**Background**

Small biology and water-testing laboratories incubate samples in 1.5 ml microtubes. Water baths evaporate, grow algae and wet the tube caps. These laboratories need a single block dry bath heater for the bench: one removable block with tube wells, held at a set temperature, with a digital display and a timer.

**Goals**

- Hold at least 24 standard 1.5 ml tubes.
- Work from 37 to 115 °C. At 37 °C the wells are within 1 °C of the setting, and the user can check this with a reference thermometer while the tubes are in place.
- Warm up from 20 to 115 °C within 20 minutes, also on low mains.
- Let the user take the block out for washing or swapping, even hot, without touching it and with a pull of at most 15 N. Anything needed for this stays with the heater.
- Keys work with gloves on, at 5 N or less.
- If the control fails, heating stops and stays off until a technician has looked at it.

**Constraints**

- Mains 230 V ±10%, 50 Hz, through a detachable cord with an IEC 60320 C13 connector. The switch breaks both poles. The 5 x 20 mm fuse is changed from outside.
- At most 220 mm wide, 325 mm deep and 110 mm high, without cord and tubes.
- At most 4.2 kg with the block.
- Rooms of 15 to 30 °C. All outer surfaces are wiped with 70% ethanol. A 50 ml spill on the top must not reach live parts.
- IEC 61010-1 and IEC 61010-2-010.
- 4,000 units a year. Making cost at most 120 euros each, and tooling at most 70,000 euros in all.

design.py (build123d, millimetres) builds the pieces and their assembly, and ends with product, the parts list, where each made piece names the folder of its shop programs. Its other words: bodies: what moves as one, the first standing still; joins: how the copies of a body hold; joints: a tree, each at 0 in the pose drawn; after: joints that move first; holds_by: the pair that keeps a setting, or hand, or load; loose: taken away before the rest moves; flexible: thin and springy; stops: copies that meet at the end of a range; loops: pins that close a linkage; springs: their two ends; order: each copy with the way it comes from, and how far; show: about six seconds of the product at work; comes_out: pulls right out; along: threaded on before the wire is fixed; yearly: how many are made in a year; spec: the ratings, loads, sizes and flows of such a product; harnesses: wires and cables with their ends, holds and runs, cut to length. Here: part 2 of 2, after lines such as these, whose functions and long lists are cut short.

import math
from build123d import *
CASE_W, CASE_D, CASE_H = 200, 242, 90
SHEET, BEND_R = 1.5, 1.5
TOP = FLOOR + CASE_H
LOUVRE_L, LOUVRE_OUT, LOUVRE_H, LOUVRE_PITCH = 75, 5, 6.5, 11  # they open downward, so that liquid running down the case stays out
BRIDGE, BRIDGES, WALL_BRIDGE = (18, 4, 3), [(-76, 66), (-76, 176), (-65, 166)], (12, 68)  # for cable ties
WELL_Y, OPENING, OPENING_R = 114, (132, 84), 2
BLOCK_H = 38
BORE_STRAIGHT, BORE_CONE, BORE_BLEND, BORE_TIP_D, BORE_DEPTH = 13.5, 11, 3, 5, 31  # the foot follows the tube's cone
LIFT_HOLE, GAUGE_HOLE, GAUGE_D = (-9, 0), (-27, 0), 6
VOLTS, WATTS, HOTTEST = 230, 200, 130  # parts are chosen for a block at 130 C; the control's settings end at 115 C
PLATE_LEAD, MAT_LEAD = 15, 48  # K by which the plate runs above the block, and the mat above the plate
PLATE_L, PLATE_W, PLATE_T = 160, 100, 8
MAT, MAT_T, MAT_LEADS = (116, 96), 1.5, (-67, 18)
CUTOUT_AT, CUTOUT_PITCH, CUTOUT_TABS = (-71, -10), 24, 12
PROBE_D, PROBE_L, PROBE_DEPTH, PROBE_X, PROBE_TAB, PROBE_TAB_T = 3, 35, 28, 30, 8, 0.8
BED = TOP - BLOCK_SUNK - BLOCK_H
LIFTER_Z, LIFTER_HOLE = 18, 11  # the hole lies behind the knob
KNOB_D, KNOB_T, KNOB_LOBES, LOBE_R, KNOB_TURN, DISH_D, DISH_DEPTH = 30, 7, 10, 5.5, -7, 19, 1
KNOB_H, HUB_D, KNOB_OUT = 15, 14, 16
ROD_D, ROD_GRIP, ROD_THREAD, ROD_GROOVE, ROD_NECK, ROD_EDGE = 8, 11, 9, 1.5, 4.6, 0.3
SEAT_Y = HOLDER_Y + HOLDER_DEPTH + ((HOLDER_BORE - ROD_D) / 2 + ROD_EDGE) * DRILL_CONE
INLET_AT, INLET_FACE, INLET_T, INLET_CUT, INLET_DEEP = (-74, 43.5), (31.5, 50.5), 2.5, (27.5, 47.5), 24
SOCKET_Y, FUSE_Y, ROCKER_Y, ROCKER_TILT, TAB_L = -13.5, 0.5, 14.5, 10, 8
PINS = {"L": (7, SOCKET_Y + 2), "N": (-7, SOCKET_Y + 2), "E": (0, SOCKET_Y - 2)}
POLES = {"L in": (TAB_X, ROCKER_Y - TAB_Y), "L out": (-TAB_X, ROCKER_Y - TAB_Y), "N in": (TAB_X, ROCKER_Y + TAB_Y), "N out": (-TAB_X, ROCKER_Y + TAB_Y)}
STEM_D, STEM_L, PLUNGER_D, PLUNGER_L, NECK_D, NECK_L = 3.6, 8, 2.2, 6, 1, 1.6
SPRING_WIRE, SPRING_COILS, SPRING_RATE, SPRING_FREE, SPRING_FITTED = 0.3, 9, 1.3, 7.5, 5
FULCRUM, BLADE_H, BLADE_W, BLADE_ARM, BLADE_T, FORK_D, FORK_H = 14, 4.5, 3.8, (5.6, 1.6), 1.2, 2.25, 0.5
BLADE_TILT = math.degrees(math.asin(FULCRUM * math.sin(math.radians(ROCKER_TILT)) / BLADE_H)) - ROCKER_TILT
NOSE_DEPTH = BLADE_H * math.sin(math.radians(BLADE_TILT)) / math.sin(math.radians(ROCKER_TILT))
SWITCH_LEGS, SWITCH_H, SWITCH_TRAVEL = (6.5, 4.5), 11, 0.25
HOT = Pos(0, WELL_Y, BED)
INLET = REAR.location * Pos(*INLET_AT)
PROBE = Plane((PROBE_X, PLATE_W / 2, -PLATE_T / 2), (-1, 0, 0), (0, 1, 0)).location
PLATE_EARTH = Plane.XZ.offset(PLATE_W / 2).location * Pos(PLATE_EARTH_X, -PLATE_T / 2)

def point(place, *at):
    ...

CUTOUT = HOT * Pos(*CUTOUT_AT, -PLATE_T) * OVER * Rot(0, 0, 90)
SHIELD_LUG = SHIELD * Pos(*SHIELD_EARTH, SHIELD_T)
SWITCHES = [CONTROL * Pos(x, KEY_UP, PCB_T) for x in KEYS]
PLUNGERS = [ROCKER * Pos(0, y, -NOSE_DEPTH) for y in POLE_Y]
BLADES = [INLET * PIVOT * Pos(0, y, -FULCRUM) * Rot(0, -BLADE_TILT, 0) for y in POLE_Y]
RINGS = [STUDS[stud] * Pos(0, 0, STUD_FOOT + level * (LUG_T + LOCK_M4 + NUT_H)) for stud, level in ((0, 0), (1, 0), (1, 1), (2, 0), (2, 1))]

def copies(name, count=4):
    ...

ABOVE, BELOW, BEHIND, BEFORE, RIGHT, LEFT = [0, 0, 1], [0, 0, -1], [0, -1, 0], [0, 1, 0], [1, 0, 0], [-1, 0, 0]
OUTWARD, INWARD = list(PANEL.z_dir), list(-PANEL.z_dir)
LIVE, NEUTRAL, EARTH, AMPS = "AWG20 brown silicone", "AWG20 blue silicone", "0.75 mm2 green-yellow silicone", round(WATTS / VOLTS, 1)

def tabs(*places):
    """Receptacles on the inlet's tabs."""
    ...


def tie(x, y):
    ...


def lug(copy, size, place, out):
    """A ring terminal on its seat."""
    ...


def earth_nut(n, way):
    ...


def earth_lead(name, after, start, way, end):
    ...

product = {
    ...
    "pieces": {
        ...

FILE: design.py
        **{f"{name} screw": {"bought": "ISO7045 M3x6"} for name in ("Case", "Board", "Post", "Holder", "Cut-out", "Foot", "Shield earth")},
        **{f"{name} screw": {"bought": "ISO7045 M3x10"} for name in ("Plate earth", "Plate", "Liner", "Sensor")},  # plate, liner, sensor and cut-out screws take heat-proof thread lock
        **{f"{name} screw": {"bought": "TAPPING 2.9x9.5"} for name in ("Control", "Bezel")},
    },
    "bodies": {
        "case": ["Base-1"],
        "block": ["Block-1"],
        "lifter": ["Lifter rod-1", "Lifter knob-1"],
        "rocker": ["Rocker-1", *copies("Rocker spring", 2)],
        **{f"plunger {n}": [f"Rocker plunger-{n}"] for n in (1, 2)},
        **{f"blade {n}": [f"Contact blade-{n}"] for n in (1, 2)},
        "drawer": ["Fuse drawer-1", "Fuse-1"],
        **{f"button {n}": [f"Switch button-{n}"] for n in range(1, 5)},
    },
    "joins": [
        ["Earth stud-1", "Base-1", "weld"], ["Earth stud-2", "Cover-1", "weld"], ["Earth stud-3", "Base-1", "weld"],  # capacitor discharge, before the powder
        *[[name, "Base-1", "press"] for name in copies("Standoff")],  # clinched: the sheet flows into a groove
        ["Shield nut-1", "Heat shield-1", "press"],
        ["Heater mat-1", "Hot plate-1", "glue"],  # vulcanised on with silicone, good for 230 C
        ["Insulation-1", "Heat shield-1", "glue"],  # silicone adhesive
        ["Lifter knob-1", "Lifter rod-1", "overmould"],
        ["Mains inlet-1", "Cover-1", "snap"], ["Fuse-1", "Fuse drawer-1", "snap"],
        *[[name, "Control board-1", "solder"] for name in copies("Key switch")],
        ["Display filter-1", "Bezel-1", "glue"], ["Overlay-1", "Bezel-1", "glue"],
        *[[f"{name} label-1", "Cover-1", "glue"] for name in ("Rating", "Address", "Warning")],
    ],
    "joints": [
        {"name": "block", "type": "slide", "on": "case", "moves": "block", "at": [0, WELL_Y, BED], "axis": ABOVE, "range": [0, 45], "loose": True},
        # The lifter's joint is its stowage; in use it screws into the block's M6 hole and carries the block
        {"name": "lifter", "type": "screw", "on": "case", "moves": "lifter", "at": [0, SEAT_Y, LIFTER_Z], "axis": BEHIND, "pitch": 1, "range": [0, 360 * ROD_THREAD], "comes_out": True},
        {"name": "power", "type": "hinge", "on": "case", "moves": "rocker", "at": point(INLET, 0, ROCKER_Y, INLET_T), "axis": BELOW, "range": [0, 2 * ROCKER_TILT],
         "holds_by": ["Rocker plunger-1", "Contact blade-1"]},
        *[{"name": f"plunger {n}", "type": "slide", "on": "rocker", "moves": f"plunger {n}", "at": list(at.position), "axis": list(Plane(at).z_dir),
           "range": [0, NOSE_DEPTH + BLADE_H - FULCRUM]} for n, at in enumerate(PLUNGERS, 1)],
        *[{"name": f"blade {n}", "type": "hinge", "on": "case", "moves": f"blade {n}", "at": list(at.position), "axis": ABOVE, "range": [0, 2 * BLADE_TILT]}
          for n, at in enumerate(BLADES, 1)],
        {"name": "fuse drawer", "type": "slide", "on": "case", "moves": "drawer", "at": point(INLET, 0, FUSE_Y, 0), "axis": BEHIND, "range": [0, 16], "comes_out": True,
         "holds_by": ["Mains inlet-1", "Fuse drawer-1"]},
        *[{"name": f"key {n}", "type": "slide", "on": "case", "moves": f"button {n}", "at": point(at, 0, 0, SWITCH_H), "axis": INWARD, "range": [0, SWITCH_TRAVEL]}
          for n, at in enumerate(SWITCHES, 1)],
    ],
    "stops": [{"joint": "block", "at": 0, "between": ["Block-1", "Hot plate-1"]}, {"joint": "lifter", "at": 0, "between": ["Lifter rod-1", "Lifter holder-1"]},
              {"joint": "power", "at": 0, "between": ["Contact blade-1", "Mains inlet-1"]},
              {"joint": "power", "at": 2 * ROCKER_TILT, "between": ["Contact blade-1", "Inlet contacts-1"]}],
    "loops": [{"between": [f"plunger {n}", f"blade {n}"], "at": list(at.position), "axis": ABOVE} for n, at in enumerate(PLUNGERS, 1)],
    "springs": [{"copy": f"Rocker spring-{n}", "from": [f"plunger {n}", point(at, 0, 0, PLUNGER_L)], "to": ["rocker", point(at, 0, 0, PLUNGER_L + SPRING_FITTED)]}
                for n, at in enumerate(PLUNGERS, 1)],
    "order": [
        {"put": ["Base-1"]},
        {"put": ["Earth stud-1", "Earth stud-3"], "from": ABOVE, "travel": 20},
        {"put": copies("Standoff"), "from": BELOW, "travel": 12},
        {"put": copies("Foot"), "from": BELOW, "travel": 10},
        {"put": copies("Foot screw"), "from": BELOW, "travel": 16},
        {"group": "front", "steps": [
            {"put": ["Bezel-1"]},
            {"put": ["Display filter-1"], "from": BEFORE, "travel": 20},
            {"put": ["Overlay-1"], "from": BEFORE, "travel": 20},
            {"group": "keypad", "steps": [
                {"put": ["Control board-1"]},
                {"put": copies("Key switch") + copies("Switch button"), "from": OUTWARD, "travel": 15}]},
            {"put": ["@keypad"], "from": BEHIND, "travel": 40},
            {"put": copies("Control screw"), "from": INWARD, "travel": 35}]},
        {"put": ["@front"], "from": BEFORE, "travel": 20},
        {"put": copies("Bezel screw"), "from": BEHIND, "travel": 15},
        {"put": ["Power board-1"], "from": ABOVE, "travel": 90},
        {"put": copies("Board screw"), "from": ABOVE, "travel": 15},
        {"put": copies("Lower post"), "from": ABOVE, "travel": 10},
        {"put": copies("Post screw"), "from": BELOW, "travel": 15},
        {"put": ["Lifter holder-1"], "from": ABOVE, "travel": 10},
        {"put": copies("Holder screw", 2), "from": BELOW, "travel": 15},
        {"group": "shield", "steps": [{"put": ["Heat shield-1"]}, {"put": ["Shield nut-1"], "from": BELOW, "travel": 10}]},
        {"put": ["@shield"], "from": ABOVE, "travel": 10},
        {"put": copies("Upper post"), "from": ABOVE, "travel": 20},
        {"put": ["Shield lock washer-1"], "from": ABOVE, "travel": 10},
        {"put": ["Shield earth screw-1"], "from": ABOVE, "travel": 15},
        *earth_nut(4, ABOVE),
        {"put": ["Insulation-1"], "from": ABOVE, "travel": 60},
        {"group": "heater", "steps": [
            {"put": ["Hot plate-1"]},
            {"put": ["Heater mat-1"], "from": BELOW, "travel": 10},
            {"put": ["Thermal cut-out-1"], "from": BELOW, "travel": 10},
            {"put": copies("Cut-out screw", 2), "from": BELOW, "travel": 25},
            {"put": ["Temperature sensor-1"], "from": BEFORE, "travel": 35},
            {"put": ["Sensor screw-1"], "from": BEFORE, "travel": 15},
            {"group": "well", "steps": [{"put": ["Well liner-1"]}, {"put": ["Well seal-1"], "from": BELOW, "travel": 10}]},
            {"put": ["@well"], "from": ABOVE, "travel": 10},
            {"put": copies("Plate washer"), "from": ABOVE, "travel": 35},
            {"put": copies("Plate screw"), "from": ABOVE, "travel": 45}]},
        {"put": ["@heater"], "from": ABOVE, "travel": 70},
        {"put": copies("Liner washer"), "from": ABOVE, "travel": 20},
        {"put": copies("Liner screw"), "from": ABOVE, "travel": 15},
        {"put": ["Top gasket-1"], "from": ABOVE, "travel": 10},
        {"put": ["Plate lock washer-1"], "from": BEHIND, "travel": 10},
        {"put": ["Plate earth screw-1"], "from": BEHIND, "travel": 15},
        *earth_nut(5, ABOVE), *earth_nut(1, ABOVE),
        {"group": "cover", "steps": [  # it lies on its top behind the base, where the mains and earth leads reach it
            {"put": ["Cover-1"]},
            {"put": ["Earth stud-2"], "from": BEFORE, "travel": 15},
            {"put": ["Mains inlet-1", "Inlet contacts-1", "Rocker-1", *copies("Rocker spring", 2), *copies("Rocker plunger", 2), *copies("Contact blade", 2)],
             "from": BEHIND, "travel": 40},
            {"group": "drawer", "steps": [{"put": ["Fuse drawer-1"]}, {"put": ["Fuse-1"], "from": ABOVE, "travel": 10}]},
            {"put": ["@drawer"], "from": BEHIND, "travel": 20},
            *earth_nut(2, BEFORE), *earth_nut(3, BEFORE)]},
        {"put": ["@cover"], "path": [[0, 0, 1.5], [0, -4, 0], [0, 0, 100]]},
        {"put": copies("Case screw", 6), "from": BELOW, "travel": 15},
        {"put": ["Rating label-1"], "from": BEHIND, "travel": 10},
        {"put": ["Address label-1"], "from": RIGHT, "travel": 10},
        {"put": ["Warning label-1"], "from": ABOVE, "travel": 10},
        {"put": ["Block-1"], "from": ABOVE, "travel": 45},
        {"group": "lifter", "steps": [{"put": ["Lifter rod-1"]}, {"put": ["Lifter knob-1"], "from": BEHIND, "travel": 15}]},
        {"put": ["@lifter"], "from": BEHIND, "travel": 65},
    ],
    "harnesses": [
        {"name": "Switch links", "after": "Mains inlet-1",
         "ends": {"inlet": tabs(PINS["L"], PINS["N"]), "switch": tabs(POLES["L in"], POLES["N in"])},
         "runs": [["inlet", 38, "switch"]],
         "wires": [["L fused", "inlet.1", "switch.1", LIVE, AMPS], ["N in", "inlet.2", "switch.2", NEUTRAL, AMPS]]},
        {"name": "Signal", "after": "Board screw-1",
         "ends": {"power": {"board": "Power board-1", "ref": "J3"}, "control": {"board": "Control board-1", "ref": "J1"}},
         "runs": [{"via": ["power", 75, "control"], "cover": "sleeve"}],
         "wires": [[net, f"power.{n}", f"control.{n}", f"AWG24 {colour}", amps]
                   for n, (net, colour, amps) in enumerate((("HEAT", "yellow", 0.01), ("GND", "black", 0.2), ("+5V", "red", 0.2)), 1)]},
        {"name": "Sensor", "after": "Liner screw-1",
         "ends": {"probe": {"on": "Temperature sensor-1", "by": "lead", "at": point(HOT * PROBE, 0, 0, PROBE_L - PROBE_DEPTH), "out": BEFORE, "row": RIGHT, "pitch": 1.2},
                  "control": {"board": "Control board-1", "ref": "J2"}},
         "holds": {"wall": {"tie": "Base-1", "at": [WALL_BRIDGE[0], CASE_D - SHEET - BRIDGE[2] - 2, WALL_BRIDGE[1]], "along": LEFT}},
         "runs": [{"via": ["probe", 90, [34, 220, 66], "wall", 70, [-14, 224, 54], "control"], "cover": "sleeve"}],
         "wires": [["SENSE", "probe.1", "control.1", "AWG26 red PTFE", 0.001], ["GND", "probe.2", "control.2", "AWG26 white PTFE", 0.001]]},
        {"name": "Heater", "after": "Cut-out screw-1",  # the flags go on at the bench; the sleeves are silicone-coated glass braid
         "ends": {"board": {"board": "Power board-1", "ref": "J2", "after": "Liner screw-1", "keyed": "a 4-way housing; the mains plug is 3-way"},
                  "mat": {"on": "Heater mat-1", "by": "lead", "at": point(HOT, MAT_LEADS[0] - 3, MAT_LEADS[1] + 7, -PLATE_T - 2.5), "out": BEFORE, "row": RIGHT, "pitch": 4},
                  "cut-out": {"on": "Thermal cut-out-1", "by": "flag 6.3", "at": point(CUTOUT, 0, 0, 18.5), "out": BEFORE, "row": RIGHT, "pitch": CUTOUT_TABS}},  # nickel-plated steel flags in silicone boots
         "holds": {"floor": {**tie(*BRIDGES[2]), "after": "Liner screw-1"}},
         "runs": [{"via": ["cut-out", 66, [-70, 138, 26], "floor", 60, [-56, 186, 30], "board"], "cover": "sleeve"}, {"via": ["mat", 60, [-70, 149, 36], "floor"], "cover": "sleeve"}],
         "wires": [["HOT", "board.1", "cut-out.1", LIVE, AMPS], ["HEATER", "cut-out.2", "mat.1", "AWG20 white silicone", AMPS],
                   ["N", "board.4", "mat.2", "AWG20 white silicone", AMPS]]},
        {"name": "Mains", "after": "Liner screw-1",
         "ends": {"switch": tabs(POLES["L out"], POLES["N out"]), "board": {"board": "Power board-1", "ref": "J1"}},
         "holds": {"rear": tie(*BRIDGES[0]), "front": tie(*BRIDGES[1])},
         "runs": [{"via": ["switch", 210, [-58, 47, 66], [-12, 38, 62], [-8, 32, 40], [-48, 36, 30], [-72, 46, 18], "rear", 111, [-73, 121, 14], "front", 60, "board"], "cover": "sleeve"}],
         "wires": [["L", "switch.1", "board.1", LIVE, AMPS], ["N", "switch.2", "board.3", NEUTRAL, AMPS]]},
        earth_lead("Inlet earth", "Mains inlet-1", tabs(PINS["E"]), [90, [-88, 44, 50], [-90, 20, 78]], lug("Earth stud-2", 4, RINGS[1], LEFT)),
        earth_lead("Cover earth", "Earth nut-5", lug("Earth stud-1", 4, RINGS[0], LEFT), [230, [-42, 10, 36], [20, 14, 50], [24, 16, 76]], lug("Earth stud-2", 4, RINGS[2], RIGHT)),
        earth_lead("Shield earth", "Upper post-1", lug("Earth stud-3", 4, RINGS[3], RIGHT), [55], lug("Heat shield-1", 3, SHIELD_LUG, BEHIND)),
        earth_lead("Plate earth", "Liner screw-1", lug("Earth stud-3", 4, RINGS[4], BEFORE), [55],
                   {**lug("Hot plate-1", 3, HOT * PLATE_EARTH, BELOW), "by": "ring M3 bare"}),  # nickel-plated, with no plastic sleeve: it is as hot as the plate
    ],
    "spec": {
        "size": [CASE_W + 2 * LOUVRE_OUT, None, TOP], "grams": 3740, "volts": VOLTS, "watts": WATTS,
        "hot": {"Heater mat-1": HOTTEST + PLATE_LEAD + MAT_LEAD, "Hot plate-1": HOTTEST + PLATE_LEAD, "Block-1": HOTTEST},
        "range_c": [20, HOTTEST], "meets": ["ethanol"], "mates": [["Block-1", "tube 1.5 hole"]],
        "acts": [
            {"act": "unscrew lifter from its stowage", "joint": "lifter", "from": 0, "to": 360 * ROD_THREAD, "grip": "Lifter knob-1", "at": [0, KNOB_T / 2 - KNOB_OUT, LIFTER_Z],
             "hold": "Cover-1", "by": [["Lifter rod-1", "Lifter holder-1"]], "curve": [[0, 0], [5, 200], [30, 4], [360 * ROD_THREAD, 2]], "source": "worked"},
            {"act": "screw the lifter into the block", "mate": "M6 block lifter", "from": 0, "to": 360 * ROD_THREAD, "hold": "Block-1",
             "by": [["Lifter rod-1", "Block-1"]], "curve": [[0, 2], [360 * ROD_THREAD - 30, 4], [360 * ROD_THREAD, 300]], "source": "worked"},
            {"act": "lift", "joint": "block", "from": 0, "to": 45, "grip": "Block-1", "at": [LIFT_HOLE[0], WELL_Y, BED + BLOCK_H], "hold": "Cover-1",
             "by": ["weight, taken by the lifter in the M6 hole"], "curve": [[0, 0], [0.5, 7.7], [45, 7.7]], "source": "worked"},
            {"act": "plug in the mains cord", "mate": "IEC 60320 C13 connector", "from": 0, "to": 16, "hold": "Cover-1", "by": ["the connector's contact springs on the pins"],
             "curve": [[0, 0], [4, 2], [8, 30], [15, 25], [16, 45]], "source": "worked"},
            {"act": "switch on", "joint": "power", "from": 0, "to": 2 * ROCKER_TILT, "grip": "Rocker-1", "at": point(INLET, -6, ROCKER_Y, INLET_T + 4.3), "hold": "Cover-1",
             "by": [*copies("Rocker spring", 2), *[[f"Rocker plunger-{n}", f"Contact blade-{n}"] for n in (1, 2)]],
             "curve": [[0, 0], [0.4, 6], [5, 3.4], [10, 0.7], [15, -2.1], [19.5, -4.7], [2 * ROCKER_TILT, 5]], "source": "worked"},
            {"act": "key press", "joint": "key 4", "from": 0, "to": SWITCH_TRAVEL, "grip": "Switch button-4", "at": point(SWITCHES[3], 0, 0, SWITCH_H), "hold": "Cover-1",
             "by": ["the bought switch's snap dome, 1.6 N", "the overlay's embossed key, through which it is pressed, 5 N/mm"],
             "curve": [[0, 0.5], [0.15, 2.9], [0.22, 2.4], [SWITCH_TRAVEL, 3.5]], "source": "worked"},
            {"act": "tube into hole", "mate": "tube 1.5", "from": 0, "to": BORE_DEPTH, "hold": "Block-1", "by": ["weight"],
             "curve": [[0, -0.01], [BORE_DEPTH - 1, -0.01], [BORE_DEPTH, 0.01]], "source": "worked"},
            {"act": "tube from hole", "mate": "tube 1.5", "from": BORE_DEPTH, "to": 0, "hold": "Block-1", "by": ["weight"],
             "curve": [[BORE_DEPTH, 0], [BORE_DEPTH - 0.5, 0.01], [0, 0.01]], "source": "worked"},
            {"act": "prise out the fuse drawer with a screwdriver", "joint": "fuse drawer", "from": 0, "to": 16, "grip": "Fuse drawer-1",
             "at": point(INLET, 0, FUSE_Y - 4.7, INLET_T), "hold": "Cover-1",
             "by": ["the bought inlet's latch and fuse clips"], "curve": [[0, 0], [0.8, 15], [2, 6], [6, 1], [16, 0.2]], "source": "worked"},
        ],
    },
    "show": [
        {"move": {"power": 2 * ROCKER_TILT}, "seconds": 0.6},
        {"light": True, "seconds": 1},
        *[{"move": {f"key {n}": travel}, "seconds": 0.3} for n in (1, 4) for travel in (SWITCH_TRAVEL, 0)],
        {"light": True, "seconds": 1.5},
        {"move": {"lifter": 360 * ROD_THREAD}, "seconds": 1.7},
    ],
}
